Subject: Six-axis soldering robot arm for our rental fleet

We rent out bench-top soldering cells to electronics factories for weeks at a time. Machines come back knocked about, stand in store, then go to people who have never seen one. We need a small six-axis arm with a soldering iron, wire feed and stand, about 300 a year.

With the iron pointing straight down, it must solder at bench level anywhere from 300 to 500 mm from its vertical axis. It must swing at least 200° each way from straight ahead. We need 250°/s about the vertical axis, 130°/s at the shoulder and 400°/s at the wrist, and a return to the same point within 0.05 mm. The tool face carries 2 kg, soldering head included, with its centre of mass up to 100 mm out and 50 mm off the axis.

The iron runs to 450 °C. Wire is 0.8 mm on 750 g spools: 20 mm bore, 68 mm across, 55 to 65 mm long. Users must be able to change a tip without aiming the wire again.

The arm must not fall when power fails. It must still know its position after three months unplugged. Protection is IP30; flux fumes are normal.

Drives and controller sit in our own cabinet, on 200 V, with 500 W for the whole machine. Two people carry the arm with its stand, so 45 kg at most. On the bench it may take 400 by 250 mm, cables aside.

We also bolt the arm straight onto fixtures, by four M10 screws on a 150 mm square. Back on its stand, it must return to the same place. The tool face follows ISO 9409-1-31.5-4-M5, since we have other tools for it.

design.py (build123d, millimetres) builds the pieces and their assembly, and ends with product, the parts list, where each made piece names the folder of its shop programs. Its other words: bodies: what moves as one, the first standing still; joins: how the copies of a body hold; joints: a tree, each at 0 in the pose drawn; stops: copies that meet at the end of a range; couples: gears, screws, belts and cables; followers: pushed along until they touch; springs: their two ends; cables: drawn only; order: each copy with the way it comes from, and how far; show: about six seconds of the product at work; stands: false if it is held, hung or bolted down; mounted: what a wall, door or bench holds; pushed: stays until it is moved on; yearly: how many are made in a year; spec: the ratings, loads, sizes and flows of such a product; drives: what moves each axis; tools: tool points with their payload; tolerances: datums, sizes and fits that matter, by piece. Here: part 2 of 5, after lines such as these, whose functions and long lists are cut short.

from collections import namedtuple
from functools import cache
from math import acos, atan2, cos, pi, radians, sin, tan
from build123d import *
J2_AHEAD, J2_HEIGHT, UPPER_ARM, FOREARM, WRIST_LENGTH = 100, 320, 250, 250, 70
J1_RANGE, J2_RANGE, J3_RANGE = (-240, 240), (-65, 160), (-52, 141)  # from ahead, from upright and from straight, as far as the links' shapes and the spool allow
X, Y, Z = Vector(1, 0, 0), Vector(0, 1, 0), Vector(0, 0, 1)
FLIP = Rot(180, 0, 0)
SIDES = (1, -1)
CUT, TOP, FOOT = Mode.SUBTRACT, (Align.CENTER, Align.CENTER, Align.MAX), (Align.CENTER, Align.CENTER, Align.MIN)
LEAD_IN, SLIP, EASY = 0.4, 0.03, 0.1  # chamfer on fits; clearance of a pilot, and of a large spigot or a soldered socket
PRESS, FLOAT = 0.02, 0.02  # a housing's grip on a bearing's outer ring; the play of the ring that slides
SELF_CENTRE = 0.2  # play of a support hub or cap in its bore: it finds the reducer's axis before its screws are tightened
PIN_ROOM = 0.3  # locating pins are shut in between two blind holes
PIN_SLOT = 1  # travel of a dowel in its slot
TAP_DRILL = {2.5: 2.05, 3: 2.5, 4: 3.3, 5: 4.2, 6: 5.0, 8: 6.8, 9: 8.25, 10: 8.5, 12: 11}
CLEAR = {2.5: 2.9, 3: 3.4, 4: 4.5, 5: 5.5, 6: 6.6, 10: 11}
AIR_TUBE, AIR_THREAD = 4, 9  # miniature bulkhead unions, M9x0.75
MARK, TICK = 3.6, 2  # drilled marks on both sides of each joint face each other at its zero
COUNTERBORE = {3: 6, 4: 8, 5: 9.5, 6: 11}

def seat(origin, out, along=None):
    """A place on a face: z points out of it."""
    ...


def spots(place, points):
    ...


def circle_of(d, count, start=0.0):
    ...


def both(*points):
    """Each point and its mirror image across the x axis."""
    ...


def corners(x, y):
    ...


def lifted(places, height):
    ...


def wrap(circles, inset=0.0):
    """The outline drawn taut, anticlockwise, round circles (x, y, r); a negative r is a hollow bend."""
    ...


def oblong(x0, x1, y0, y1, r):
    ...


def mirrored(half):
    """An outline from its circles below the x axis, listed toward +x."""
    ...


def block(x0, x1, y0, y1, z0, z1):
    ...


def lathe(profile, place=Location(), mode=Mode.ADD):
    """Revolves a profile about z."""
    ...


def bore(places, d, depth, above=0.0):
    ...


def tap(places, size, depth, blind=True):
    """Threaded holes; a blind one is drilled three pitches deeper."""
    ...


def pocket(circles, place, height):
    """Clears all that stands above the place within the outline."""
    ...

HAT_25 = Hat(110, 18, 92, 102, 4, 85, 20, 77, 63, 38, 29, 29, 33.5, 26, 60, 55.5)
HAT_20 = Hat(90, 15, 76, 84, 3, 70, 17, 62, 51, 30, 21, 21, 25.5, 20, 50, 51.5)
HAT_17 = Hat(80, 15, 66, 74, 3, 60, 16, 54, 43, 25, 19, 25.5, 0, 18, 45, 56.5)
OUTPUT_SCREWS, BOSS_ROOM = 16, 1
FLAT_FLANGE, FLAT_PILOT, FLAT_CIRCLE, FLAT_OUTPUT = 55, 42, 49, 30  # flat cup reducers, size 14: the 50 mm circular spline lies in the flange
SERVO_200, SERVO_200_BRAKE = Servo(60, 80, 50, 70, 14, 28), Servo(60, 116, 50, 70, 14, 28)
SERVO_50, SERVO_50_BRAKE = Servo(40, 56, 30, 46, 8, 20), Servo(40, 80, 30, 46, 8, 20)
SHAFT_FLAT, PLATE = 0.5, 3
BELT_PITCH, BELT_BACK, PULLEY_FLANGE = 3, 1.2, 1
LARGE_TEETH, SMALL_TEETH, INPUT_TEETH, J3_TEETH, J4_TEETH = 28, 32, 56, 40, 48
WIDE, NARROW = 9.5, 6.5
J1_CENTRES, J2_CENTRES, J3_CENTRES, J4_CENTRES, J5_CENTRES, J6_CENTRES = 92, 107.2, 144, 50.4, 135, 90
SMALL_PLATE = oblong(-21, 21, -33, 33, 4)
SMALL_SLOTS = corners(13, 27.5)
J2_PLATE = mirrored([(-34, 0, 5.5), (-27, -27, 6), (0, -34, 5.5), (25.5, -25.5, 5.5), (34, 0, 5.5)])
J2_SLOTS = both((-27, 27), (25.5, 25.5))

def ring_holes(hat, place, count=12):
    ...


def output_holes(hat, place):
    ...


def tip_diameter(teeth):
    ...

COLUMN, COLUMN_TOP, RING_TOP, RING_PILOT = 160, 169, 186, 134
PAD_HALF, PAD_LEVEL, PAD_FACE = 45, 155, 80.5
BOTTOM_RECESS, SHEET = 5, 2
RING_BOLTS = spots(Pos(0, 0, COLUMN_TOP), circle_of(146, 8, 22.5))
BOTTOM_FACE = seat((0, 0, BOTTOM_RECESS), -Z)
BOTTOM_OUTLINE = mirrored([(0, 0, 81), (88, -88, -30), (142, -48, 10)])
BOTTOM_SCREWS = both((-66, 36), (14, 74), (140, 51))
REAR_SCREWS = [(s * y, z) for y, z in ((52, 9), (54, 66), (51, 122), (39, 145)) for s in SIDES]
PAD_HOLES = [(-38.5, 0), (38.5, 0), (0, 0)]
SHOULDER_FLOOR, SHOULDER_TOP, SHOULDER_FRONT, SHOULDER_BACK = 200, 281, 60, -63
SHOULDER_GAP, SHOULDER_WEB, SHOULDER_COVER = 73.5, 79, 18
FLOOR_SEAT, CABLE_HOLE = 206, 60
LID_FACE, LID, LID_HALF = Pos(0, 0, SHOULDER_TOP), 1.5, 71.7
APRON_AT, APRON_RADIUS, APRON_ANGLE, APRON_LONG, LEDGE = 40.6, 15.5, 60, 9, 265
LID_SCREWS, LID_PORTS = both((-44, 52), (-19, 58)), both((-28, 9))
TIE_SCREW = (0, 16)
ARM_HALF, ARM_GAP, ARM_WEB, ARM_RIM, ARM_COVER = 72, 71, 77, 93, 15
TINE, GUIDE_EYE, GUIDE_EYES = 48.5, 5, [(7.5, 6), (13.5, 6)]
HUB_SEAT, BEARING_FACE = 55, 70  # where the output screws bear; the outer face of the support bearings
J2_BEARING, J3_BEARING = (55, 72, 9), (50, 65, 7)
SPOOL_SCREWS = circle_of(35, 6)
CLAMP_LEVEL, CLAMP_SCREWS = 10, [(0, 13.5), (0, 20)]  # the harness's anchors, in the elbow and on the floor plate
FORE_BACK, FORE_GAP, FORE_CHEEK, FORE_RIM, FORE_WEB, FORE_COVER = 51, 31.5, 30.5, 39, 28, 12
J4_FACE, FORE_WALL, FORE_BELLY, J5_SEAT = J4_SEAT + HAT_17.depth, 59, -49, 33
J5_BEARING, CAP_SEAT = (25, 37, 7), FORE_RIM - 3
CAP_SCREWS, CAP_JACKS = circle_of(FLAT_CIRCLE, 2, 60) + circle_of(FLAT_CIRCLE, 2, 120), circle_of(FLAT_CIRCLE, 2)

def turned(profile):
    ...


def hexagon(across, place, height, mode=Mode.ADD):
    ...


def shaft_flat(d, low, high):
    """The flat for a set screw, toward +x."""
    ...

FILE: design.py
# Flat cup reducers: z = 0 is the flange's seat, +z the input side. One gear set in two housings:
# J5's is piloted on its output side and takes a pulley, J6's is piloted on its input side and takes a gear. flange: where the sunk screws bear
# J6's centre bore goes through the cup's floor, so that an anvil backs the wave generator while its bearing is pressed on; the tool flange's pilot, set in flange sealant, then shuts the grease in
FLAT_CENTRE, FLAT_FLOOR = 8, 8  # the output's centre bore; the cup's floor, from the output face
Flat = namedtuple("Flat", "outside flange face out_circle shaft tip flat shoulder centre_deep")
FLAT_J5 = Flat([(40, 6), (41, 5.5), (FLAT_FLANGE - EASY, 5.5), (FLAT_FLANGE - EASY, 0), (FLAT_PILOT - SLIP, 0), (FLAT_PILOT - SLIP, -15, LEAD_IN)], 3, -18, 22, 8, 14, 7.5, 0, 3)
FLAT_J6 = Flat([(FLAT_PILOT - SLIP, 8.5, LEAD_IN), (FLAT_PILOT - SLIP, 0), (FLAT_FLANGE - EASY, 0), (FLAT_FLANGE - EASY, -11)], -5, -12, 14, 6, 40, 10, 11.5, FLAT_FLOOR)


def flat_housing(f):
    top, bottom = f.outside[0][1], f.outside[-1][1]
    heads = spots(seat((0, 0, f.flange), Z * f.flange), circle_of(FLAT_CIRCLE, 6, 30))
    with BuildPart() as part:
        lathe(f.outside + [(FLAT_OUTPUT + 0.1, bottom), (FLAT_OUTPUT + 0.1, bottom + 3), (36.1, bottom + 3), (36.1, top - 3), (f.shaft + 0.1, top - 3), (f.shaft + 0.1, top)])
        bore(heads, CLEAR[3], abs(f.flange))
        bore(heads, COUNTERBORE[3] + 0.5, 0, above=7)
    return part.part


def flat_flexspline(f):
    top, bottom, output = f.outside[0][1], f.outside[-1][1], seat((0, 0, f.face), -Z)
    with BuildPart() as part:
        lathe([(0, f.face), (FLAT_OUTPUT - SLIP, f.face, LEAD_IN), (FLAT_OUTPUT - SLIP, bottom + 3.1), (36, bottom + 3.1), (36, top - 3.5), (34.8, top - 3.5), (34.8, f.face + FLAT_FLOOR), (0, f.face + FLAT_FLOOR)])
        bore([output], FLAT_CENTRE, f.centre_deep)
        bore(spots(output, circle_of(f.out_circle, 6)), 3, 7)
    return part.part


def flat_generator(f):
    top = f.outside[0][1]
    with BuildPart() as part:
        lathe([(0, top - 9.5), (34.6, top - 9.5), (34.6, top - 4), (f.shaft + 4, top - 4), (f.shaft + 4, top - 3.1), (f.shaft, top - 3.1), (f.shaft, f.tip, LEAD_IN), (0, f.tip)])
        if f.shoulder:
            lathe([(0, top + 0.5), (f.shaft + 2.5, top + 0.5), (f.shaft + 2.5, f.shoulder), (0, f.shoulder)])
        shaft_flat(f.shaft, f.tip - f.flat, f.tip)
    return part.part


# ---------------------------------------------------------------- pulleys, belts, motor plates
# Pulleys are bought, finish-bored, with the 3GT groove of the belts. The teeth stand on z = 0, the flange lies below
GROOVE_ROOT, GROOVE_DEPTH, SHAFT_FIT = 0.85, 1.14, 0.02
J1_HUB, J2_HUB = 2, 0


def toothed_rim(teeth, width):
    tip = tip_diameter(teeth)
    return [(tip + 3, -PULLEY_FLANGE), (tip + 3, 0), (tip, 0), (tip, width, 0.2)]


def plain_pulley(teeth, width, shaft):
    return [(shaft + SHAFT_FIT, -PULLEY_FLANGE, 0.3)] + toothed_rim(teeth, width) + [(shaft + SHAFT_FIT, width, 0.3)]


def bolted_pulley(h, hub, hole):
    low, d = -PULLEY_FLANGE - hub, h.shaft + SHAFT_FIT
    neck = [(d + 6, low), (d + 6, -PULLEY_FLANGE)] if hub else []
    return [(hole, low + 3), (d, low + 3), (d, low, LEAD_IN)] + neck + toothed_rim(INPUT_TEETH, WIDE) + [(h.shaft + 3, WIDE), (h.shaft + 3, low + 7), (hole, low + 7)]


PULLEYS = {"Small pulley": (SMALL_TEETH, NARROW, SERVO_50.shaft, 3), "Large pulley": (LARGE_TEETH, WIDE, SERVO_200.shaft, 4), "J3 pulley": (J3_TEETH, NARROW, HAT_17.shaft, 3), "J4 pulley": (J4_TEETH, NARROW, HAT_17.shaft, 3)}  # teeth, width, bore, set screw


def grub_place(d, z):
    """A radial set screw's mouth on a diameter, toward +x."""
    return seat((d / 2, 0, z), X)


def pulley(profile, teeth, width):
    tip = tip_diameter(teeth) / 2
    groove = wrap([(tip - GROOVE_DEPTH + GROOVE_ROOT, 0, GROOVE_ROOT), (tip + 0.5, 0, 1.2)])
    with BuildPart() as part:
        lathe(profile)
        with BuildSketch():
            with PolarLocations(0, teeth, 180 / teeth):
                add(groove)
        extrude(amount=width, mode=CUT)
    return part.part


def pulley_grub(teeth, width):
    return grub_place(tip_diameter(teeth), width / 2)


def shaft_pulley(teeth, width, shaft, grub):
    with BuildPart() as part:
        add(pulley(plain_pulley(teeth, width, shaft), teeth, width))
        bore([pulley_grub(teeth, width)], grub, (tip_diameter(teeth) - shaft) / 2 + 1, above=1)
    return part.part


def input_pulley(h, hub, hole):
    with BuildPart() as part:
        add(pulley(bolted_pulley(h, hub, hole), INPUT_TEETH, WIDE))
        bore(spots(Pos(0, 0, 6 - hub), circle_of(h.shaft_circle, 4)), 3.2, 4)
    return part.part


def belt(stage):
    """Drawn on the pulleys' tips, from the driven one at the origin along +x."""
    wheels = [(0, 0, tip_diameter(stage.driven) / 2), (stage.centres, 0, tip_diameter(stage.driving) / 2)]
    with BuildPart() as part:
        extrude(Pos(0, 0, 0.25) * wrap(wheels, -BELT_BACK), stage.width - 0.5, dir=Z)
        extrude(wrap(wheels), stage.width, dir=Z, mode=CUT)
    return part.part


def belt_length(stage):
    driven, driving, centres = stage.driven, stage.driving, stage.centres
    return round((driven + driving) * BELT_PITCH / 2 + 2 * centres + ((driven - driving) * BELT_PITCH / pi) ** 2 / 4 / centres)


def plate(outline, thickness, holes=(), slots=()):
    """A flat piece on z = 0. holes: (points, diameter); slots: (points, width, travel along x)."""
    with BuildPart() as part:
        with BuildSketch():
            add(wrap(outline))
            for points, d in holes:
                with Locations(*points):
                    Circle(d / 2, mode=CUT)
            for points, width, travel in slots:
                with Locations(*points):
                    SlotCenterToCenter(travel, width, mode=CUT)
        extrude(amount=thickness)
    return part.part


def motor_cutouts(m, x=0, start=45):
    return [([(x, 0)], m.pilot + 0.3), ([(x + a, b) for a, b in circle_of(m.circle, 4, start)], CLEAR[4])]


J1_POSTS, J1_POST = corners(43, 43), 50


def make_small_motor_plate():
    return plate(SMALL_PLATE, PLATE, motor_cutouts(SERVO_50), [(SMALL_SLOTS, CLEAR[3], 3)])


def make_j2_motor_plate():
    return plate(J2_PLATE, PLATE, motor_cutouts(SERVO_200, 0, 0), [(J2_SLOTS, CLEAR[4], 2)])


def make_j1_motor_plate():
    outline = mirrored([(-43, -43, 6.8), (43, -43, 6.8), (66, -53, -16), (J1_CENTRES + 26, -26, 7)])
    return plate(outline, PLATE, motor_cutouts(SERVO_200, J1_CENTRES) + [([(0, 0)], 64)], [(J1_POSTS, CLEAR[5], 2)])


# ---------------------------------------------------------------- J1 ring, turntable, hubs, sleeves
J1_SEAT, RING_SPIGOT, J1_SEAL = 170, 3, (85, 95, 5)
J1_FACE = J1_SEAT + HAT_25.depth
RING_THICK, TABLE, TABLE_GAP = RING_TOP - COLUMN_TOP, 125, 1
J1_RING = [(HAT_25.pilot, J1_SEAT - COLUMN_TOP, LEAD_IN), (HAT_25.ring + 2, J1_SEAT - COLUMN_TOP), (HAT_25.ring + 2, -RING_SPIGOT), (RING_PILOT - EASY, -RING_SPIGOT, LEAD_IN), (RING_PILOT - EASY, 0), (COLUMN, 0, 0.3), (COLUMN, RING_THICK, 0.8), (J1_SEAL[1], RING_THICK, LEAD_IN), (J1_SEAL[1], RING_THICK - J1_SEAL[2]), (HAT_25.pilot, RING_THICK - J1_SEAL[2])]
TABLE_LOW, TABLE_HIGH, TABLE_RECESS = RING_TOP + TABLE_GAP - J1_FACE, SHOULDER_FLOOR - J1_FACE, 7
TURNTABLE = [(HAT_25.boss + BOSS_ROOM, 0, LEAD_IN), (HAT_25.spline, 0), (HAT_25.spline, TABLE_LOW, LEAD_IN), (TABLE, TABLE_LOW, 0.5), (TABLE, TABLE_HIGH, 0.5), (CABLE_HOLE - SLIP, TABLE_HIGH), (CABLE_HOLE - SLIP, TABLE_HIGH + 3, LEAD_IN), (52, TABLE_HIGH + 3, 1), (52, TABLE_RECESS), (HAT_25.boss + BOSS_ROOM, TABLE_RECESS)]
TABLE_PLUG, TABLE_TURN = grub_place(TABLE, 3.5), 52
HUB_FLANGE = 3
J1_SLEEVE, J4_SLEEVE, SLEEVE_WALL, GLUE = 68, 63, 1, 0.04
# J1's end stop: a greased dog lies half in an arc of the ring, half in an arc of the turntable, whose ends drag it along
DOG_RADIUS, DOG_SPAN, DOG_SLOT, DOG_DEEP, DOG_PLAY = 55, 16, 8, 3.5, 0.4
J1_STOP, DOG_TRAVEL = J1_RANGE[1] + 5, 87


def arc_slot(middle, span, width):
    return SlotArc(Edge.make_circle(DOG_RADIUS, Plane.XY, middle - span / 2, middle + span / 2), width, mode=Mode.PRIVATE).face()


RING_SLOT = arc_slot(TABLE_TURN, DOG_SPAN + 2 * DOG_TRAVEL, DOG_SLOT)
TABLE_SLOT = arc_slot(180, DOG_SPAN + 2 * (J1_STOP - DOG_TRAVEL), DOG_SLOT)
DOG_OUTLINE = arc_slot(0, DOG_SPAN, DOG_SLOT - DOG_PLAY)


def make_j1_ring():
    with BuildPart() as part:
        lathe(J1_RING)
        bolts = lifted(RING_BOLTS, RING_THICK - COLUMN_TOP)
        bore(bolts, CLEAR[5], RING_THICK)
        bore(bolts, COUNTERBORE[5], 5.5)
        tap(ring_holes(HAT_25, seat((0, 0, J1_SEAT - COLUMN_TOP), -Z)), 4, 8.5)
        tap(spots(seat((0, 0, -RING_SPIGOT), -Z), J1_POSTS), 5, 9.5)
        extrude(Pos(0, 0, RING_THICK) * RING_SLOT, DOG_DEEP, dir=-Z, mode=CUT)
        bore([Pos(-TABLE / 2 - 4, 0, RING_THICK)], MARK, 1)
    return part.part


def make_turntable():
    with BuildPart() as part:
        lathe(TURNTABLE)
        bore(output_holes(HAT_25, Pos(0, 0, TABLE_HIGH) * Rot(0, 0, -TABLE_TURN)), CLEAR[4], TABLE_HIGH)
        bore([TABLE_PLUG], COUNTERBORE[5], 5.5)
        tap(lifted([TABLE_PLUG], -5.5), 5, 9.5)
        extrude(Pos(0, 0, TABLE_LOW) * TABLE_SLOT, DOG_DEEP, dir=Z, mode=CUT)
    return part.part


def make_stop_dog():
    with BuildPart() as part:
        extrude(DOG_OUTLINE, 2 * DOG_DEEP + TABLE_GAP - DOG_PLAY, dir=Z)
    return part.part


def hub_profile(hat, bearing, web):
    """z = 0 is the flange's seat. The journal slides in the bearing, and its shoulder stands clear of it."""
    d, shoulder, end = bearing[0] - FLOAT, BEARING_FACE - web + 0.5, BEARING_FACE - web - bearing[2] - LEAD_IN
    return [(d - 8, end, 1), (d, end, LEAD_IN), (d, shoulder), (d + 4, shoulder), (d + 4, -5), (hat.pilot - SELF_CENTRE, -5, LEAD_IN), (hat.pilot - SELF_CENTRE, 0), (hat.ring, 0), (hat.ring, HUB_FLANGE, 0.3), (d - 8, HUB_FLANGE, 3)]


J2_HUB_PROFILE, J3_HUB_PROFILE = hub_profile(HAT_20, J2_BEARING, SHOULDER_WEB), hub_profile(HAT_17, J3_BEARING, ARM_WEB)


def hub(profile, hat):
    with BuildPart() as part:
        lathe(profile)
        bore(ring_holes(hat, Pos(0, 0, HUB_FLANGE), 6), CLEAR[3], HUB_FLANGE)
    return part.part


def make_j2_hub():
    return hub(J2_HUB_PROFILE, HAT_20)


def make_j3_hub():
    return hub(J3_HUB_PROFILE, HAT_17)


def sleeve(d, length):
    """Keeps the harness off the spinning input shaft."""
    return turned([(d - 2 * SLEEVE_WALL, 0), (d, 0), (d, length), (d - 2 * SLEEVE_WALL, length)])


# The harness's leads as they lie in the J1 and J4 sleeves: across, deep, diameter; those on its outside are listed anticlockwise
J1_LANES = {"J2": (0, -7.5, 6), "lid air 1": (5.4, -6.8, 4), "J4": (7.5, -2.5, 5), "J3": (7.5, 2.5, 5), "J6": (-2.5, 2.5, 5), "lamp minus": (-8.5, 2.5, 1.5), "spare air 2": (-7.5, -2.5, 4), "lid air 2": (-5.4, -6.8, 4)}
INNER_LANES = {"J5": (-2.5, -2.5, 5), "tool": (2.5, 2.5, 5), "spare air 1": (2.5, -2.5, 4), "lamp plus": (-6.5, 2.5, 1.5)}
J4_LANES = {name: (*p, d) for (name, d), p in zip({"J5": 5, "J6": 5, "spare air 2": 4, "spare air 1": 4, "tool": 5}.items(), circle_of(9, 5))}
J4_CLAMPED = {name: (-z, y, d) for name, (y, z, d) in J4_LANES.items()}  # as the elbow's clamp holds them
LANES, J1_OFFSET, BUSH_LONG = J1_LANES | INNER_LANES, 2, 14


def harness_section(lanes, outer):
    """What the bundle fills once rubber is squeezed into the gaps between its outer leads."""
    return Face(Wire.make_polygon([(x, y) for x, y, _ in outer.values()])).fuse(*[Face(Wire.make_circle(d / 2 + 0.05, Plane((x, y, 0)))) for x, y, d in lanes.values()]).clean()


def harness_bush(hat, section):
    """As fitted: squeezed between a sleeve and the harness, it anchors the harness to the link that turns."""
    with BuildPart() as part:
        Cylinder(hat.sleeve / 2 - SLEEVE_WALL + 0.3, BUSH_LONG, align=FOOT)
        extrude(section, BUSH_LONG, dir=Z, mode=CUT)
    return part.part


def sleeve_guard(hat):
    """Lines the sleeve's free end, where the harness turns in it."""
    inside = hat.sleeve - 2 * SLEEVE_WALL
    return turned([(inside - 1.4, -6, 0.3), (inside, -6), (inside, 0), (hat.sleeve + 2, 0), (hat.sleeve + 2, 2.5, 0.5), (inside - 1.4, 2.5, 1.5)])


def harness_clamp(lanes, outer):
    """As fitted: a cushioned strap drawn tight round the bundle, which runs along x; it anchors the harness to the link that stands still."""
    across = seat((-5, 0, CLAMP_LEVEL), X, -Y)
    with BuildPart() as part:
        add([block(-5, 5, -8, 10, 0, CLAMP_LEVEL - 4), block(-5, 5, 10, CLAMP_SCREWS[1][1] + 4, 0, 6.5)])
        extrude(across * wrap([(x, y, d / 2 + 1.8) for x, y, d in outer.values()]), 10, dir=X)
        extrude(across * harness_section(lanes, outer), 10, dir=X, mode=CUT)
        bore(spots(FLIP * Rot(0, 0, 180), CLAMP_SCREWS), 3, 6.5)
    return part.part


def make_j1_sleeve():
    return sleeve(HAT_25.sleeve, J1_SLEEVE)


def make_j4_sleeve():
    return sleeve(HAT_17.sleeve, J4_SLEEVE)


# ---------------------------------------------------------------- sheet covers and rear fittings
GLAND_AT, GLAND_THREAD, MAIN_CABLE, REAR_PLATE, EARTH_AT = (0, 55), 32, 18, 3, (39, 30)
REAR_AIR = [(-38, 92), (-38, 110), (38, 48), (38, 66)]  # two for the forearm
CONNECTOR, CONNECTOR_SCREWS, FLOOR_CLAMP = (64, 104, 24, 27), both((84, 14)), Pos(18, 0, BOTTOM_RECESS)
BOARD_AT, BOARD_HOLES, BOARD_SIZE, BOARD_THICK, STANDOFF = (0, 106), corners(26, 20), (60, 48), 1.6, 8
CELL_LEVEL = 10
BOARD_POSTS = [(BOARD_AT[0] + x, BOARD_AT[1] + y) for x, y in BOARD_HOLES]


def make_bottom_plate():
    return plate([(x, y, r - 0.5) for x, y, r in BOTTOM_OUTLINE], SHEET, [(BOTTOM_SCREWS, CLEAR[4]), (CONNECTOR_SCREWS + [(FLOOR_CLAMP.position.X + x, -y) for x, y in CLAMP_SCREWS], CLEAR[3])])


def make_connector_plate():
    outline = [(-55, 7, 5), (55, 7, 5), (55, 110, 5), (50, 134, 5), (39, 145, 5), (-39, 145, 5), (-50, 134, 5), (-55, 110, 5)]
    return plate(outline, REAR_PLATE, [(REAR_SCREWS, CLEAR[4]), ([GLAND_AT], GLAND_THREAD + 0.5), (REAR_AIR, AIR_THREAD), (BOARD_POSTS, 4.2), ([EARTH_AT], CLEAR[4])])


def make_pad_plate():
    return plate(oblong(-PAD_HALF, PAD_HALF, -10, 10, 2), SHEET, [(PAD_HOLES, CLEAR[5])])


def lid_blank(length):
    """The lid in the flat, from its rear edge to so far before J1."""
    outline = mirrored([(-50, -38, 9), (-42, -56, 6), (-17, 5 - LID_HALF, 5), (length - 0.5, 0.5 - LID_HALF, 0.5)])
    return plate(outline, LID, [(LID_SCREWS, CLEAR[3]), (LID_PORTS, AIR_THREAD + 0.2)])

def make_shoulder_lid():
    with BuildPart() as part:
        add(lid_blank(APRON_AT + 5))
        split(bisect_by=Plane.YZ.offset(APRON_AT), keep=Keep.BOTTOM)
        end = part.faces().sort_by(Axis.X)[-1]
        roll = Axis((APRON_AT, 0, -APRON_RADIUS), Y)
        revolve(end, roll, APRON_ANGLE)
        extrude(end.rotate(roll, APRON_ANGLE), APRON_LONG, dir=X.rotate(Axis.Y, APRON_ANGLE))
    return part.part


def make_battery_board():
    w, h = BOARD_SIZE
    return plate(oblong(-w / 2, w / 2, -h / 2, h / 2, 2), BOARD_THICK, [(BOARD_HOLES + [(s * 8.475, CELL_LEVEL) for s in SIDES], 3.2)])


def gland():
    with BuildPart() as part:
        lathe([(0, -10), (GLAND_THREAD, -10), (GLAND_THREAD, 0), (36, 0), (36, 10), (38, 10), (38, 28), (35, 34), (29, 38), (0, 38)])
        for low, high in ((0, 6), (11, 16)):
            hexagon(38, Pos(0, 0, low), high)
        lathe([(0, -10), (22, -10), (22, 12), (MAIN_CABLE, 14), (MAIN_CABLE, 26), (22, 28), (22, 38), (0, 38)], mode=CUT)  # its seal grips the cable
    return part.part


def gland_nut():
    with BuildPart() as part:
        hexagon(39, Location(), 6)
        bore([Pos(0, 0, 6)], GLAND_THREAD, 6)
    return part.part


UNION_OUT, UNION_IN, PORT_OUT, TUBE_IN = 5, 21, 13, 11  # a fitting's lengths from its seat; how far a tube goes in


def push_in(end, sense):
    """The socket for a tube, with its collet and seal."""
    bore([seat((0, 0, end), Z * sense)], AIR_TUBE + 0.05, TUBE_IN)


def air_fitting():
    with BuildPart() as part:
        lathe([(0, -UNION_IN), (7.6, -UNION_IN, 0.3), (7.6, -16), (AIR_THREAD, -16, 0.4), (AIR_THREAD, 0), (8, 0), (8, UNION_OUT, 0.5), (0, UNION_OUT)])
        hexagon(11, Location(), 2.5)
        bore([Pos(0, 0, UNION_OUT)], 2.5, UNION_OUT + UNION_IN)
        push_in(UNION_OUT, 1)
        push_in(-UNION_IN, -1)
    return part.part


def union_nut():
    with BuildPart() as part:
        hexagon(11, Location(), 2.5)
        bore([Pos(0, 0, 2.5)], AIR_THREAD, 2.5)
    return part.part


def port_fitting():
    with BuildPart() as part:
        lathe([(0, -3.5), (5, -3.5, 0.4), (5, 0), (7.6, 0), (7.6, PORT_OUT, 0.5), (0, PORT_OUT)])
        hexagon(8, Location(), 5)
        bore([Pos(0, 0, PORT_OUT)], 2, PORT_OUT + 3.5)
        push_in(PORT_OUT, 1)
    return part.part


PORT_ELBOW = seat((16, 0, 7), X)  # its mouth


def port_elbow():
    with BuildPart() as part:
        lathe([(0, -3.5), (5, -3.5, 0.4), (5, 0), (8, 0), (8, 11.5, 0.5), (0, 11.5)])
        hexagon(8, Location(), 2.5)
        lathe([(0, 0), (7.6, 0, 0.5), (7.6, -16), (0, -16)], PORT_ELBOW)
        bore([Pos(0, 0, 8.5)], 2, 12)
        bore([PORT_ELBOW], 2, 16)
        bore([PORT_ELBOW], AIR_TUBE + 0.05, TUBE_IN)
    return part.part


def earth_tag():
    return plate([(0, 0, 4), (-7, 0, 2)], 1, [([(0, 0)], 4.3)])


def toothed_washer():
    return turned([(4.3, 0), (8, 0), (8, 0.5), (4.3, 0.5)])


def foot_washer():
    return turned([(10.5, 0), (20, 0), (20, 2), (10.5, 2)])


def spring_pin(d, length):
    return turned([(0.6 * d, 0), (d, 0, d / 10), (d, length, d / 10), (0.6 * d, length)])


def earth_nut():
    with BuildPart() as part:
        hexagon(7, Location(), 3.2)
        bore([Pos(0, 0, 3.2)], 4, 3.2)
    return part.part


def harness_connector():
    """Both halves, mated; z = 0 is the base's underside."""
    front, rear, half, top = CONNECTOR
    middle = (front + rear) / 2
    with BuildPart() as part:
        add([block(front, rear, 2 - half, half - 2, BOTTOM_RECESS + 2, top - 0.5), block(middle - 8, middle + 8, -half, half, BOTTOM_RECESS, top)])
        bore(spots(BOTTOM_FACE, CONNECTOR_SCREWS), 3, 7.5)
    return part.part


TIE_LEVEL = 11.5


def harness_tie():
    """A screw-down saddle with its tie; the harness runs along x."""
    with BuildPart() as part:
        add([block(-5, 5, -9, 9, 0, TIE_LEVEL - 5.5), block(-5, 5, 0, TIE_SCREW[1] + 5, 0, 2.5)])
        loop, across = oblong(-11.6, 11.6, -6.3, 6.3, 3), seat((-2.4, 0, TIE_LEVEL), X)
        add(Solid.extrude(across * wrap(loop), X * 4.8).cut(Solid.extrude(across * wrap(loop, 0.8), X * 4.8)))
        bore([Pos(*TIE_SCREW, 2.5)], CLEAR[3], 2.5)
    return part.part


def tube_tie():
    """Round three tubes that lie side by side along y."""
    loop = oblong(-3.7, 3.7, -9.6, 9.6, 3.6)
    with BuildPart() as part:
        extrude(wrap(loop), 4.8, dir=Z)
        add(block(-2.5, 2.5, 8, 13.5, 0, 4.8))
        pocket([(x, y, r - 1) for x, y, r in loop], Location(), 4.8)
    return part.part


def tube_guide():
    """Its foot lies on the round of the tine, and an air tube runs freely through each eye."""
    with BuildPart() as part:
        add(block(-4, 4, -3.5, GUIDE_EYES[1][0], -1, 3))
        extrude(seat((-4, 0, 0), X) * wrap([(*eye, GUIDE_EYE / 2 + 1.2) for eye in GUIDE_EYES]), 8, dir=X)
        bore([seat((0, 20, -TINE), Y)], 2 * TINE, 30)
        bore([seat((4, *eye), X) for eye in GUIDE_EYES], GUIDE_EYE, 8)
        bore([Pos(0, 0, 3)], CLEAR[3], 4)
    return part.part


def clip_eye(d):
    """Where a P-clip holds its cable."""
    return seat((0, d / 2 + 5, d / 2 + 1), -X)


def p_clip(d, size):
    with BuildPart() as part:
        add(block(-4, 4, -4, d / 2 + 5, 0, 2))
        lathe([(0, -4), (d + 1.8, -4), (d + 1.8, 4), (0, 4)], clip_eye(d))
        bore([clip_eye(d)], d, 5, above=5)
        bore([Pos(0, 0, 2)], CLEAR[size], 2)
    return part.part


def motor_post():
    with BuildPart() as part:
        hexagon(8, Location(), J1_POST)
        Cylinder(2.5, 8, align=TOP)
        bore([Pos(0, 0, J1_POST)], 5, 10)
    return part.part


# ---------------------------------------------------------------- wrist
WRIST_BARREL, BARREL_NEAR, BARREL_FAR, BARREL_BORE = 66, 12, -30.3, 28
J5_FACE, SLEEVE_SEAT, NECK, J6_TOP, J6_SEAT, J6_MOUTH = J5_SEAT + FLAT_J5.face, -22, -28, -34, -46, -62
J6_FACE, J6_SEAL, CROSS_BEARING = J6_SEAT + FLAT_J6.face, (45, 55, 4), (6, 13, 5)
J6_BEARING, J6_BEARING_AT = (6, 19, 6), J6_SEAT + FLAT_J6.shoulder  # in the neck, under the driven gear
BARREL_SEAM, SEAM_DEEP = (-BARREL_NEAR - 1, -BARREL_NEAR), 0.4
NECK_OUTLINE, NECK_SCREWS, NECK_DOWELS, NECK_SEAT = oblong(-17, 17, -11.5, 11.5, 2), corners(13, 6.5), [(13, 0), (-13, 0)], -33.5
SLEEVE_SCREWS = circle_of(35, 4, 45)
J6_TICK, J6_TICK_FLOOR = [(-3, 0, TICK / 2), (3, 0, TICK / 2)], seat((0, 29.3, J6_MOUTH + 3), Y, Z)
J5_AXIS = seat((0, 0, 0), Y)  # in the wrist's frame; its y points to the flange
BARREL_PROFILE = [(BARREL_BORE, SLEEVE_SEAT, LEAD_IN), (42.5, SLEEVE_SEAT), (42.5, BARREL_FAR), (WRIST_BARREL, BARREL_FAR, 0.5), (WRIST_BARREL, BARREL_NEAR, 0.5), (36, BARREL_NEAR), (36, J5_FACE + 2), (FLAT_OUTPUT, J5_FACE + 2, LEAD_IN), (FLAT_OUTPUT, J5_FACE), (12, J5_FACE), (12, BARREL_NEAR), (BARREL_BORE, BARREL_NEAR)]
J5_RING = [(FLAT_PILOT, BARREL_NEAR + 0.5 - FORE_CHEEK), (WRIST_BARREL, BARREL_NEAR + 0.5 - FORE_CHEEK, 0.5), (WRIST_BARREL, 0, 0.3), (FLAT_PILOT, 0, LEAD_IN)]
J6_PROFILE = [(J6_BEARING[1] + FLOAT, NECK, 0.5), (42, NECK), (42, J6_TOP), (60, J6_TOP, 0.5), (60, J6_MOUTH, 0.5), (J6_SEAL[1], J6_MOUTH, LEAD_IN), (J6_SEAL[1], J6_SEAT), (FLAT_PILOT, J6_SEAT, LEAD_IN), (FLAT_PILOT, J6_SEAT + 9), (J6_BEARING[1] + FLOAT, J6_SEAT + 9, LEAD_IN)]
# The sleeve and the cross shaft: z runs from the wrist centre toward the far cheek
SLEEVE_IN, GEAR_BACK, PULLEY_LEVEL = 17, 16.5, 40.5
CROSS_SEAT, CROSS_SHAFT_FIT = CROSS_BEARING[1] + FLOAT / 2, [-0.002, 0.007]  # the outer rings slide, the turning inner rings are a light press
CAP_LIP = 1  # the J5 bearing is shut in between this lip and the sleeve's shoulder
J5_BEARING_AT, CAP_END, CAP_BORE = FORE_RIM - CAP_LIP - J5_BEARING[2], FORE_GAP - 0.7, J5_BEARING[1] - PRESS
J5_CAP = [(CAP_BORE, CAP_END, LEAD_IN), (FLAT_PILOT - SELF_CENTRE, CAP_END, LEAD_IN), (FLAT_PILOT - SELF_CENTRE, CAP_SEAT), (FLAT_FLANGE, CAP_SEAT), (FLAT_FLANGE, FORE_RIM, 0.2), (CAP_BORE - 2.5, FORE_RIM), (CAP_BORE - 2.5, FORE_RIM - CAP_LIP), (CAP_BORE, FORE_RIM - CAP_LIP)]
WRIST_SLEEVE = [(CROSS_SEAT, SLEEVE_IN, 0.3), (BARREL_BORE - SLIP, SLEEVE_IN, LEAD_IN), (BARREL_BORE - SLIP, -SLEEVE_SEAT), (41.5, -SLEEVE_SEAT), (41.5, 26, 0.3), (28, 26), (28, J5_BEARING_AT - 0.5), (J5_BEARING[0] - FLOAT, J5_BEARING_AT - 0.5), (J5_BEARING[0] - FLOAT, FORE_RIM, LEAD_IN), (CROSS_SEAT, FORE_RIM, 0.3), (CROSS_SEAT, FORE_RIM - 5), (11, FORE_RIM - 5), (11, SLEEVE_IN + 5), (CROSS_SEAT, SLEEVE_IN + 5)]
CROSS_SHAFT = [(0, 6), (6, 6, 0.3), (6, FORE_RIM), (8, FORE_RIM), (8, PULLEY_LEVEL + NARROW, 0.3), (0, PULLEY_LEVEL + NARROW)]
MITRE_MODULE, MITRE_TEETH, GEAR_GRUB = 0.8, 20, 13
GEAR_SPACER = [(6.1, J6_BEARING_AT + J6_BEARING[2]), (9, J6_BEARING_AT + J6_BEARING[2], 0.2), (9, -SLEEVE_IN, 0.2), (6.1, -SLEEVE_IN)]
# ISO 9409-1-31.5-4-M5; z = 0 is the flange's face
FLANGE_SPIGOT, FLANGE_RECESS, FLANGE_CIRCLE, FLANGE_PIN, SPIGOT_HIGH = 40, 20, 31.5, 5, 2
PIN_LONG = 12
PIN_HOLE = PIN_LONG / 2 + PIN_ROOM
FLANGE_BACK = J6_FACE + WRIST_LENGTH
FLANGE_HOLES = circle_of(FLANGE_CIRCLE, 4, 45)
SEAL_LEAD, SEAL_LEAD_ANGLE = 2, 30  # this cone opens the J6 seal's lip, which faces out against flux and dust
TOOL_FLANGE = [(0, 9), (FLANGE_RECESS, 9), (FLANGE_RECESS, 0, LEAD_IN), (FLANGE_SPIGOT - 0.02, 0, LEAD_IN), (FLANGE_SPIGOT - 0.02, SPIGOT_HIGH), (60, SPIGOT_HIGH, 0.3), (60, 7, 0.3), (J6_SEAL[0], 7), (J6_SEAL[0], FLANGE_BACK - SEAL_LEAD), (J6_SEAL[0] - 2 * SEAL_LEAD * tan(radians(SEAL_LEAD_ANGLE)), FLANGE_BACK), (FLAT_CENTRE - SLIP, FLANGE_BACK), (FLAT_CENTRE - SLIP, FLANGE_BACK + 2, LEAD_IN), (0, FLANGE_BACK + 2)]


def make_wrist_barrel():
    flat = seat((0, -NECK, 0), Y)
    with BuildPart() as part:
        lathe(BARREL_PROFILE)
        lathe([(WRIST_BARREL - 2 * SEAM_DEEP, z) for z in BARREL_SEAM] + [(WRIST_BARREL + 1, z) for z in BARREL_SEAM[::-1]], mode=CUT)
        bore([seat((-WRIST_BARREL / 2, 0, BARREL_NEAR - 2.5), -X)], TICK, 1)
        pocket(oblong(-25, 25, -20, 12, 0.5), flat, 10)
        bore([flat], 18, 20)
        tap(spots(flat, NECK_SCREWS), 3, 7.5)
        bore(spots(flat, NECK_DOWELS), 3, 5)
        bore(spots(Pos(0, 0, J5_FACE), circle_of(FLAT_J5.out_circle, 6)), CLEAR[3], 3)
        tap(spots(seat((0, 0, SLEEVE_SEAT), -Z), SLEEVE_SCREWS), 3, 7)
    return part.part


def make_j5_ring():
    with BuildPart() as part:
        lathe(J5_RING)
        tap(spots(Location(), circle_of(FLAT_CIRCLE, 6, 30)), 3, 8)
        bore([seat((0, WRIST_BARREL / 2, BARREL_NEAR + 3 - FORE_CHEEK), Y)], TICK, 1)
    return part.part


def make_j6_housing():
    with BuildPart() as part:
        lathe(J6_PROFILE)
        with BuildSketch(Plane.XY.offset(J6_TOP)):
            Circle(25)
            add(wrap(NECK_OUTLINE), mode=CUT)
        extrude(amount=NECK - J6_TOP, mode=CUT)
        heads = spots(seat((0, 0, NECK_SEAT), -Z), NECK_SCREWS)
        bore(heads, COUNTERBORE[3], 0, above=4)
        bore(heads, CLEAR[3], NECK - NECK_SEAT)
        bore(spots(Pos(0, 0, NECK), NECK_DOWELS), 3, 4)
        tap(spots(seat((0, 0, J6_SEAT), -Z), circle_of(FLAT_CIRCLE, 6, 30)), 3, 6.5)
        pocket(J6_TICK, J6_TICK_FLOOR, 1)
    return part.part


def make_gear_spacer():
    """Its length sets the driven gear's cone distance, and so the backlash."""
    return turned(GEAR_SPACER)


def make_wrist_sleeve():
    with BuildPart() as part:
        lathe(WRIST_SLEEVE)
        bore(spots(Pos(0, 0, 26), SLEEVE_SCREWS), CLEAR[3], 4)
    return part.part


def make_j5_bearing_cap():
    face = Pos(0, 0, FORE_RIM)
    with BuildPart() as part:
        lathe(J5_CAP)
        bore(spots(face, CAP_SCREWS), CLEAR[3], FORE_RIM - CAP_SEAT)
        tap(spots(face, CAP_JACKS), 3, FORE_RIM - CAP_SEAT, blind=False)
    return part.part


def make_cross_shaft():
    with BuildPart() as part:
        lathe(CROSS_SHAFT)
        shaft_flat(6, 6, GEAR_BACK - 0.5)
        shaft_flat(8, PULLEY_LEVEL, PULLEY_LEVEL + NARROW)
    return part.part


def make_tool_flange():
    under = seat((0, 0, 0), -Z)
    with BuildPart() as part:
        lathe(TOOL_FLANGE)
        tap(spots(under, FLANGE_HOLES), 5, FLANGE_BACK, blind=False)
        bore(spots(under, [(FLANGE_CIRCLE / 2, 0)]), FLANGE_PIN, PIN_HOLE)
        bore(spots(under, circle_of(FLAT_J6.out_circle, 6)), CLEAR[3], FLANGE_BACK)
        bore([seat((0, 30, SPIGOT_HIGH + 2.5), Y)], TICK, 1)
    return part.part


def mitre_gear(turn):
    """The cone's apex is the origin; turn sets the teeth against the set screw."""
    pitch, toe = MITRE_MODULE * MITRE_TEETH / 2, 0.72
    on_cone = lambda h: (pitch + h * cos(pi / 4), pitch - h * cos(pi / 4))
    flank = [(-1.3, 0.8), (-0.5, 0.73), (0, 0.585), (0.4, 0.42), (0.8, 0.22)]  # height over the pitch cone, half thickness
    heel = [Vector(on_cone(h)[0], s * t, on_cone(h)[1]) for s, side in ((1, flank), (-1, flank[::-1])) for h, t in side]
    tooth = Solid.make_loft([Wire.make_polygon([p * k for p in heel]) for k in (toe, 0.995)], ruled=True)
    (r, z), (back_r, back_z) = on_cone(-1), on_cone(-1.8)
    with BuildPart() as part:
        lathe([(6, z * (toe - 0.02)), (2 * r * (toe - 0.02), z * (toe - 0.02)), (2 * r, z), (2 * back_r, back_z), (12, back_z), (12, GEAR_BACK - 0.5), (8, GEAR_BACK - 0.5), (8, SLEEVE_IN), (6, SLEEVE_IN)])
        add([Rot(0, 0, turn + 360 * k / MITRE_TEETH) * tooth for k in range(MITRE_TEETH)])
        bore([grub_place(12, GEAR_GRUB)], 3, 4)
    return part.part


# ---------------------------------------------------------------- soldering head: z = 0 is the flange's face
ADAPTER, ADAPTER_UNDER, ADAPTER_TOP = (-32, 28, -32, 38, 7), -8, SPIGOT_HIGH - 0.2  # it seats on the flange's face alone
UPRIGHT, UPRIGHT_END = (-32, 17, 16, 32), -138
# The head is built on the bench, lifted onto its pin and screwed to two lugs of the adapter from the far side
LUGS, LUG_WIDE, LUG_THICK, LUG_LOW, HEAD_PIN = (0, -27.5), 9, 8, -21, (-12, 24)
UPRIGHT_SCREWS = [seat((x, UPRIGHT[2], (ADAPTER_UNDER + LUG_LOW) / 2), -Y) for x in LUGS]
STEPPER_AT, STEPPER_FRAME, STEPPER_LONG, STEPPER_HOLES, BRACKET = (-6, -51), 42, 34, corners(15.5, 15.5), 2.5  # NEMA 17
STEPPER_FACE = seat((STEPPER_AT[0], UPRIGHT[3] + BRACKET, STEPPER_AT[1]), -Y)  # x forward, y up
FEED = seat((STEPPER_AT[0], UPRIGHT[2], STEPPER_AT[1]), -Y)
BRACKET_SCREWS = [(1, 31), (-12, 31)]
FEED_ROLLER, WIRE_X, WIRE_Z, PINCH_BEARING = 12, -6.3, 4, (3, 10, 4)
PINCH_AT, LEVER_PIVOT, LEVER_BACK, SPRING_Y, SPRING_FITTED = (-(FEED_ROLLER + PINCH_BEARING[1]) / 2, 0), (-13, -9.5), -21, 9, 8
FEEDER, FEEDER_THICK, FEEDER_ROOM, FEEDER_SCREWS = (-34, 11, -21, 21), 13, 10.5, both((2, 17.5))
FEEDER_POCKET, LEVER_TAIL, LEVER_OPEN, FEEDER_WINDOW = (-24, 8, -14.5, 14.5), (-44, -9.2, 2), 7.5, 19
# Two nozzles lead the wire to within 4 mm of the nip; z = 0 is the block's face, the nose points to -z
NOZZLE_BORE, NOZZLE_SEAT, NOZZLE_HEAD, NOZZLE_TAP, NOZZLE_END = 1.2, 5, 1.5, 5, 4 - FEEDER[3]
NOZZLE_FUNNEL, HOLDER_FUNNEL, HOLDER_BORE = NOZZLE_HEAD - NOZZLE_TAP - 1, 6.5, 1


def funnel(z, d):
    """A drill's point, from an M3's core down to a bore for the wire."""
    return [(TAP_DRILL[3], z), (d, z - (TAP_DRILL[3] - d) / 2 / tan(radians(59)))]


NOZZLE_PROFILE = [(2.2, NOZZLE_END), (2.6, NOZZLE_END), (2.6, FEEDER_POCKET[3] - FEEDER[3]), (NOZZLE_SEAT + PRESS, FEEDER_POCKET[3] - FEEDER[3], 0.3), (NOZZLE_SEAT + PRESS, 0), (7, 0), (7, NOZZLE_HEAD, 0.3),
                  (TAP_DRILL[3], NOZZLE_HEAD), *funnel(NOZZLE_FUNNEL, NOZZLE_BORE), (NOZZLE_BORE, NOZZLE_END + 0.5)]
ROLLER_PROFILE = [(5.02, 1), (FEED_ROLLER, 1), (FEED_ROLLER, 11.5, 0.3), (5.02, 11.5, 0.3)]
ROLLER_KNURL, ROLLER_GRUB, PINCH_SPRING = (1.5, 6), 8.5, (4.6, 0.6)
SLIDE_SCREWS, SLIDE_END, SLIDE_STROKE = [(1, -84), (1, -126)], -143, 10
END_SCREWS, SLIDE_PORTS = [(0, 36), (14, 36)], [seat((-7, 40, z), -X) for _, z in SLIDE_SCREWS]
END_PINS, SLIDE_PINS = [(7, 35.5), (-1, 41.5)], [seat((1, UPRIGHT[3], z), Y) for z in (-94, -116)]  # dowels clock foot plate and slide
TOOL_LEAD, GUIDE_TUBE = 7, 5
# The tool lead plugs into a block on the upright's far side, which hands it on to the plugs of the iron and the feeder
JUNCTION, JUNCTION_HIGH = seat((-26, UPRIGHT[2], -95), -Y), 15  # x forward, y up
JUNCTION_SCREWS = both((0, 14.5))
TOOL_PLUG, STEPPER_PLUG, IRON_PLUG = (seat((-26, 0, 7.5), -X), 13, 20), (seat((-14, 12.5, 7.5), -X), 7, 8), (Pos(0, 0, JUNCTION_HIGH + 9), 9, 9)  # mouth, diameter, length
IRON = Pos(8, -2.5, 0) * Rot(0, 0, 135)  # x toward the needle
FOOT_PLATE, HOLDER, HOLDER_HIGH, HOLDER_SCREWS, HOLDER_GRUBS = 4, (-18, 12, -12, 9), 43, [(-13, 4), (-13, -7)], (9, 36)
IRON_BARREL, IRON_BORE, BARREL_END, BARREL_LONG, TIP_SEAT, TIP_LEVEL = 14, 7, -206, 106, 11, -232
# The barrel is drilled out round the cartridge, so that little heat reaches the slide
IRON_PROFILE = [(9, 0, 0.5), (IRON_BARREL, 0, 0.3), (IRON_BARREL, BARREL_LONG, 0.3), (TAP_DRILL[12], BARREL_LONG), (TAP_DRILL[12], TIP_SEAT + 4), (IRON_BORE, TIP_SEAT + 4), (IRON_BORE, TIP_SEAT), (9, TIP_SEAT)]
IRON_SEAT = IRON_BARREL + 0.1  # for the tube as drawn
HEATER_HEAD, HEATER_THREAD = (13, 8), 7
HEATER_EXIT = seat((0, HEATER_HEAD[0] / 2, BARREL_LONG + 4), Y)
# The cartridge is nowhere thicker than its tip: it pulls straight down through the nut and past the needle, which keeps its aim
CARTRIDGE, CARTRIDGE_PLUG, SOCKET_FACE, TIP_LOW = 6.5, (5, 8), BARREL_LONG - HEATER_THREAD, TIP_LEVEL - BARREL_END
NUT_PROFILE = [(CARTRIDGE + EASY, -8, 0.3), (IRON_BARREL, -8, 0.5), (IRON_BARREL, 0, 0.3), (10, 0), (10, 6, 0.6), (CARTRIDGE + EASY, 6)]
NUT_RELIEF = (8.6, 2)
TIP_JOINT = [(CARTRIDGE, -9), (5.9, -9), (5.9, 4), (4, 4), (4, -13), (0, -13)]  # the element is swaged into the tip, and the sheath over it
COLLAR, COLLAR_HIGH, EAR, EAR_SCREWS = 18, 6, (9.5, 15.5, 5, 10), [(12.5, 19), (12.5, 12.5)]
SWIVEL = Pos(24, 0, -3.5) * Rot(0, -21, 0)  # from the barrel's end; x runs up the needle
SWIVEL_SCREW = (0, -4.5)
NEEDLE, NEEDLE_WALL, NEEDLE_RUNS, NEEDLE_BEND, NEEDLE_RADIUS = 1.6, 0.25, (13, 11), 29, 8
HOLDER_PROFILE = [(NEEDLE + EASY, -5), (4 - SLIP, -5, 0.3), (4 - SLIP, 4), (6, 4), (6, 14, 0.5), (TAP_DRILL[3], 14), *funnel(HOLDER_FUNNEL, HOLDER_BORE), (HOLDER_BORE, 3), (NEEDLE + EASY, 3)]  # its funnel ends a little narrower than the needle's bore


def make_adapter_plate():
    x0, x1, y0, y1, corner = ADAPTER
    under, top = seat((0, 0, ADAPTER_UNDER), -Z), Pos(0, 0, ADAPTER_TOP)
    with BuildPart() as part:
        add(Solid.make_box(x1 - x0, y1 - y0, ADAPTER_TOP - ADAPTER_UNDER, Plane((x0, y0, ADAPTER_UNDER))))
        chamfer(part.edges().filter_by(Axis.Z), corner)
        bore([top], FLANGE_SPIGOT, ADAPTER_TOP)
        bore(spots(under, FLANGE_HOLES), CLEAR[5], 10)
        bore(spots(under, FLANGE_HOLES), COUNTERBORE[5], 5.2)
        bore([Pos(FLANGE_CIRCLE / 2, 0), Pos(*HEAD_PIN, ADAPTER_UNDER) * FLIP], FLANGE_PIN, PIN_HOLE)
        add([block(x - LUG_WIDE / 2, x + LUG_WIDE / 2, UPRIGHT[2] - LUG_THICK, UPRIGHT[2], LUG_LOW, ADAPTER_UNDER) for x in LUGS])
        bore(UPRIGHT_SCREWS, CLEAR[4], 0, above=LUG_THICK)
    return part.part


def make_upright():
    x0, x1, y0, y1 = UPRIGHT
    with BuildPart() as part:
        add(Solid.make_box(x1 - x0, y1 - y0, ADAPTER_UNDER - UPRIGHT_END, Plane((x0, y0, UPRIGHT_END))))
        tap(UPRIGHT_SCREWS, 4, 9.5)
        bore([Pos(*HEAD_PIN, ADAPTER_UNDER)], FLANGE_PIN, PIN_HOLE)
        bore(SLIDE_PINS, 3, 5.5)
        bore([FEED], 13, y1 - y0)
        through = spots(FEED, STEPPER_HOLES) + [seat((x, y0, z), -Y) for x, z in SLIDE_SCREWS]
        bore(through, CLEAR[3], y1 - y0)
        bore(through, COUNTERBORE[3], 3.5)
        tap(spots(FEED, FEEDER_SCREWS) + spots(JUNCTION, JUNCTION_SCREWS), 3, 8.5)
        bore(spots(FEED, [LEVER_PIVOT]), 3, 7)
        tap([p * FLIP for p in spots(FEED * Pos(0, 0, y0 - y1), BRACKET_SCREWS)], 3, 7)
    return part.part


def make_stepper_bracket():
    outline = [(-24, -39, 2), (-11, -39, 2), (-6, -26, -3), (21, -21, 2), (21, 39, 2), (-24, 39, 2)]
    return plate(outline, BRACKET, [([(0, 0)], 22.3), (STEPPER_HOLES + BRACKET_SCREWS + [(-17, -35), (15, 35)], CLEAR[3])])


def stepper_section(corner, low, high):
    half = STEPPER_FRAME / 2
    with BuildPart() as part:
        add(Solid.make_box(STEPPER_FRAME, STEPPER_FRAME, high - low, Plane((-half, -half, low))))
        chamfer(part.edges().filter_by(Axis.Z), corner)
    return part.part


def stepper_bells():
    with BuildPart() as part:
        add([stepper_section(3, -8, 0), stepper_section(4.5, -STEPPER_LONG, -25)])
        lathe([(0, -26), (30, -26), (30, -7), (22 - SLIP, -7), (22 - SLIP, 2), (0, 2)])
        lathe([(0, 3), (5.1, 3), (5.1, -8.9), (24.4, -8.9), (24.4, -24.1), (5.1, -24.1), (5.1, 2 - STEPPER_LONG), (8, 2 - STEPPER_LONG), (8, -STEPPER_LONG), (0, -STEPPER_LONG)], mode=CUT)
        bore(spots(Location(), STEPPER_HOLES), 3, 6.5)
        bore(spots(seat((0, 0, -STEPPER_LONG), -Z), STEPPER_HOLES), 5.5, 2)
    return part.part


def stepper_stack():
    with BuildPart() as part:
        add(stepper_section(6, -25, -8))
        bore([Location()], 30, 30)
    return part.part


def stepper_rotor():
    with BuildPart() as part:
        lathe([(0, 30), (5, 30, 0.3), (5, -9), (24, -9), (24, -24), (5, -24), (5, 2 - STEPPER_LONG), (0, 2 - STEPPER_LONG)])
        shaft_flat(5, 18, 30)
    return part.part


def make_feed_roller():
    """Knurled where it bites the wire."""
    with BuildPart() as part:
        lathe(ROLLER_PROFILE)
        tap([grub_place(FEED_ROLLER, ROLLER_GRUB)], 3, 4.5, blind=False)
    return part.part


def make_pinch_lever():
    """Its tail stands out of the block: a finger presses it down to open the rollers for threading."""
    outline = [LEVER_TAIL, (*LEVER_PIVOT, 3.5), (*PINCH_AT, 3.5), (LEVER_BACK + 3.5, 10.5, 2), (LEVER_BACK + 1.2, 11.3, 1.2), (LEVER_BACK - 4.2, -3, -4.2)]
    with BuildPart() as part:
        extrude(Pos(0, 0, 0.1) * wrap(outline), FEEDER_ROOM - 0.3, dir=Z)
        lathe([(0, 0), (11.4, 0), (11.4, 6.5), (5, 6.5), (5, 6), (0, 6)], Pos(*PINCH_AT), CUT)
        tap([Pos(*PINCH_AT, FEEDER_ROOM)], 3, 5, blind=False)
        bore([Pos(*LEVER_PIVOT, FEEDER_ROOM)], 3.05, FEEDER_ROOM)
    return part.part


def wire_mouth(side):
    return seat((WIRE_X, side * FEEDER[3], WIRE_Z), Y * side)


def make_feeder_block():
    top = Pos(0, 0, FEEDER_THICK)
    with BuildPart() as part:
        extrude(wrap(oblong(*FEEDER, 2)), FEEDER_THICK, dir=Z)
        pocket(oblong(*FEEDER_POCKET, 3.5), Location(), FEEDER_ROOM)
        add(block(FEEDER[0], LEVER_PIVOT[0], FEEDER_POCKET[2], -4.5, 0, FEEDER_ROOM), mode=CUT)  # the way for the lever's tail
        bore([top * Pos(-2.5, 0)], FEEDER_WINDOW, FEEDER_THICK - FEEDER_ROOM)  # shows the nip and both nozzles
        bore(spots(top, FEEDER_SCREWS), CLEAR[3], FEEDER_THICK)
        bore([wire_mouth(s) for s in SIDES], NOZZLE_SEAT, 7)
        tap([seat((FEEDER[0], SPRING_Y, 5), -X)], 6, 11, blind=False)
    return part.part


def make_wire_nozzle():
    with BuildPart() as part:
        lathe(NOZZLE_PROFILE)
        bore([Pos(0, 0, NOZZLE_HEAD)], 3, NOZZLE_TAP)  # M3, for the guide tube
    return part.part


def coil(outside, wire, fitted):
    return turned([(outside - 2 * wire, 0), (outside, 0), (outside, fitted), (outside - 2 * wire, fitted)])


def make_pinch_spring():
    return coil(*PINCH_SPRING, SPRING_FITTED)


def hole_and_slot(places, d, depth):
    """The slide's seats for two dowels: a round hole, and a slot that points at it."""
    hole, slot = places
    bore([hole], d, depth)
    plane = Plane(slot.position, x_dir=hole.position - slot.position, z_dir=Plane(slot).z_dir)
    extrude(plane * wrap([(s * PIN_SLOT / 2, 0, d / 2) for s in SIDES]), depth, dir=-plane.z_dir, mode=CUT)


def slide_body():
    with BuildPart() as part:
        add([block(-7, 9, 32, 46, -134, -76), block(9, 17, 32, 46, -90, -76), block(-2.5, 4.5, 46, 51, -138, -77)])
        bore([seat((13, 41, -90), -Z)], 4.1, 13)
        bore([seat((x, 32, z), -Y) for x, z in SLIDE_SCREWS], 3, 9)
        bore(SLIDE_PORTS, 5, 5)
        hole_and_slot([p * FLIP for p in SLIDE_PINS], 3, 4)
        bore([seat((1, 51, z), Y) for z in (-84, -134)], 4.2, 2)
    return part.part


def slide_table():
    with BuildPart() as part:
        add([block(-7.5, 9.5, 47.5, 54.5, -127, -96), block(9.3, 17.5, 33, 53, -120, -107), block(-4, 18, 32.5, 45, SLIDE_END, -138.5)])
        add(block(-2.55, 4.55, 46, 51.05, -138, -77), mode=CUT)
        add(Pos(13, 41, SLIDE_END + 1) * Solid.make_cylinder(2, 64.9))
        bore(spots(Pos(0, 0, -138), END_SCREWS), 3, 5)
        hole_and_slot(spots(Pos(0, 0, -138), END_PINS), 2, 5)
        bore([seat((1 + x, 54.5, -111.5 + z), Y) for x, z in corners(6, 4)] + [seat((17.5, 43, -113.5), X)], 2, 2.5)
    return part.part


def make_foot_plate():
    iron = IRON.position
    outline = [(-1, 41.5, 3.5), (-4, 0, 6), (12, -19, 3), (30, -16, 3), (15, 38, 3.5)]
    with BuildPart() as part:
        extrude(wrap(outline), FOOT_PLATE, dir=Z)
        top = Pos(0, 0, FOOT_PLATE)
        bore([top * Pos(iron)], IRON_BARREL + 0.5, FOOT_PLATE)
        bore(spots(top, END_SCREWS) + spots(top * IRON, HOLDER_SCREWS), CLEAR[3], FOOT_PLATE)
        bore(spots(top, END_PINS), 2, FOOT_PLATE)
    return part.part


def make_iron_holder():
    with BuildPart() as part:
        extrude(wrap(oblong(*HOLDER, 1)), HOLDER_HIGH, dir=Z)
        bore([Pos(0, 0, HOLDER_HIGH)], IRON_SEAT, HOLDER_HIGH)
        tap([Pos(x, y) * FLIP for x, y in HOLDER_SCREWS], 3, 7)
        tap([seat((0, HOLDER[2], z), -Y) for z in HOLDER_GRUBS], 5, 7, blind=False)
        bore([seat((-3, HOLDER[2], 19.5), -Y)], 2.5, 8)
        bore([seat((x, HOLDER[2], 3), -Y) for x in (-11, -7)], 2.5, 2)
    return part.part


def make_iron_barrel():
    with BuildPart() as part:
        lathe(IRON_PROFILE)
        bore([FLIP], 10, 8)
        bore([Pos(0, 0, BARREL_LONG)], 12, HEATER_THREAD + 2)
    return part.part


def make_tip_nut():
    with BuildPart() as part:
        lathe(NUT_PROFILE)
        lathe([(NUT_RELIEF[0], 0), (11, 0), (11, NUT_RELIEF[1]), NUT_RELIEF], mode=CUT)
        add([block(-8, 8, s * 7.5 - 1.5, s * 7.5 + 1.5, -9, 0) for s in SIDES], mode=CUT)
    return part.part


def tip():
    return turned([(0, TIP_LOW), (1, TIP_LOW), (CARTRIDGE, TIP_LOW + 15)] + TIP_JOINT)


def heater():
    d, long = CARTRIDGE_PLUG
    return turned(TIP_JOINT[::-1] + [(CARTRIDGE, SOCKET_FACE), (d, SOCKET_FACE), (d, SOCKET_FACE + long, 0.5), (0, SOCKET_FACE + long)])


def heater_socket():
    """Screwed into the barrel from above."""
    (d, high), (plug, long) = HEATER_HEAD, CARTRIDGE_PLUG
    with BuildPart() as part:
        lathe([(0, SOCKET_FACE + long + 0.5), (plug, SOCKET_FACE + long + 0.5), (plug, SOCKET_FACE, 0.3), (12, SOCKET_FACE, 0.5), (12, BARREL_LONG), (d, BARREL_LONG), (d, BARREL_LONG + high, 0.5), (0, BARREL_LONG + high)])
        add([block(s * 7 - 1, s * 7 + 1, -d, d, BARREL_LONG + 2, BARREL_LONG + high) for s in SIDES], mode=CUT)  # spanner flats
    return part.part


def make_needle_collar():
    x0, x1, y0, y1 = EAR
    with BuildPart() as part:
        extrude(wrap([(0, 0, COLLAR / 2), (12, y0 - 3.1, -3.1), (x1 - 1, y0 + 1, 1), (x1 - 1, y1 - 1, 1), (0, 7, 4)]), COLLAR_HIGH, dir=Z)
        extrude(wrap(oblong(*EAR, 1)), 22, dir=Z)
        bore([Pos(0, 0, COLLAR_HIGH)], IRON_SEAT, COLLAR_HIGH)
        tap([seat((x, y0, z), -Y) for x, z in EAR_SCREWS], 3, 5, blind=False)
        tap([seat((0, 11, COLLAR_HIGH / 2), Y)], 3, 6, blind=False)
    return part.part


def link_pivot():
    p = (SWIVEL * Pos(SWIVEL_SCREW[0], 0, SWIVEL_SCREW[1])).position
    return round(p.X, 2), round(p.Z, 2)

def make_needle_link():
    (x, high), (_, low) = EAR_SCREWS
    outline = [(x, -7, 3), (*link_pivot(), 3.5), (x + 7, -1, -3), (x, high, 3.5), (x, low, 3.5), (4, COLLAR_HIGH / 2, -8.5)]
    return plate(outline, SHEET, [(EAR_SCREWS + [link_pivot()], CLEAR[3])])


def make_needle_swivel():
    with BuildPart() as part:
        add(block(-4, 4, -3, 3, -7.5, 5))
        bore([seat((4, 0, 0), X)], 4, 8)
        tap([seat((SWIVEL_SCREW[0], 3, SWIVEL_SCREW[1]), Y)], 3, 6, blind=False)
        tap([Pos(0, 0, 5)], 2.5, 4, blind=False)
    return part.part


def make_needle_holder():
    with BuildPart() as part:
        lathe(HOLDER_PROFILE)
        bore([Pos(0, 0, 14)], 3, 6)  # M3, for the guide tube
    return part.part


def make_needle():
    """Starts at the origin toward -x, and dips toward -y."""
    with BuildPart() as part:
        with BuildLine():
            run = Line((0, 0), (-NEEDLE_RUNS[0], 0))
            dip = JernArc(run @ 1, run % 1, NEEDLE_RADIUS, NEEDLE_BEND)
            Line(dip @ 1, dip @ 1 + (dip % 1) * NEEDLE_RUNS[1])
        with BuildSketch(Plane.YZ):
            Circle(NEEDLE / 2)
            Circle(NEEDLE / 2 - NEEDLE_WALL, mode=CUT)
        sweep()
    return part.part


def head_connector():
    """The block with its three plugs, mated."""
    with BuildPart() as part:
        extrude(wrap(oblong(-6, 6, -19, 19, 2)), JUNCTION_HIGH, dir=Z)
        for mouth, d, long in (TOOL_PLUG, STEPPER_PLUG, IRON_PLUG):
            lathe([(0, -long), (d, -long), (d, 0, 0.8), (0, 0)], mouth)
        bore(spots(Pos(0, 0, JUNCTION_HIGH), JUNCTION_SCREWS), CLEAR[3], JUNCTION_HIGH)
    return part.part


def tool_plug():
    with BuildPart() as part:
        lathe([(0, -8), (12, -8), (12, 0), (16, 0), (16, 3), (0, 3)])
        add(Solid.extrude(Pos(0, 0, 2.5) * wrap([(0, 0, 7.5), (14, 0, 5)]), Z * 7.5))
    return part.part


# ---------------------------------------------------------------- spool holder and lamp: z = 0 is the elbow's top
SPOOL_LOW, SPOOL_HIGH, SPOOL_BORE, SPOOL_FLANGE, COIL, POST_HIGH, POST_TOP = 13, 75, 20, 68, 60, 12, 22
KNOB_SEAT, KNOB, KNOB_FLUTES = SPOOL_HIGH + 5, 31, 12
SPOOL_POST = [(8, 0), (42, 0, 0.3), (42, POST_HIGH, 0.5), (SPOOL_BORE - 0.3, POST_HIGH), (SPOOL_BORE - 0.3, POST_TOP, 1), (8, POST_TOP)]
POST_SEATS = spots(Pos(0, 0, POST_HIGH - 6), SPOOL_SCREWS)
# The knob seats on the spindle, and a soft spring presses the sliding collar on any spool from 55 to 65 long
SPINDLE_D, SPINDLE_TOP, COLLAR_FLOOR, DRAG_SPRING = 10, KNOB_SEAT + 13, SPOOL_HIGH - 13, (14, 0.9)
DRAG_FITTED, COLLAR_LIFT = KNOB_SEAT + 2 - COLLAR_FLOOR, KNOB_SEAT + 2 - (SPOOL_HIGH + 3)
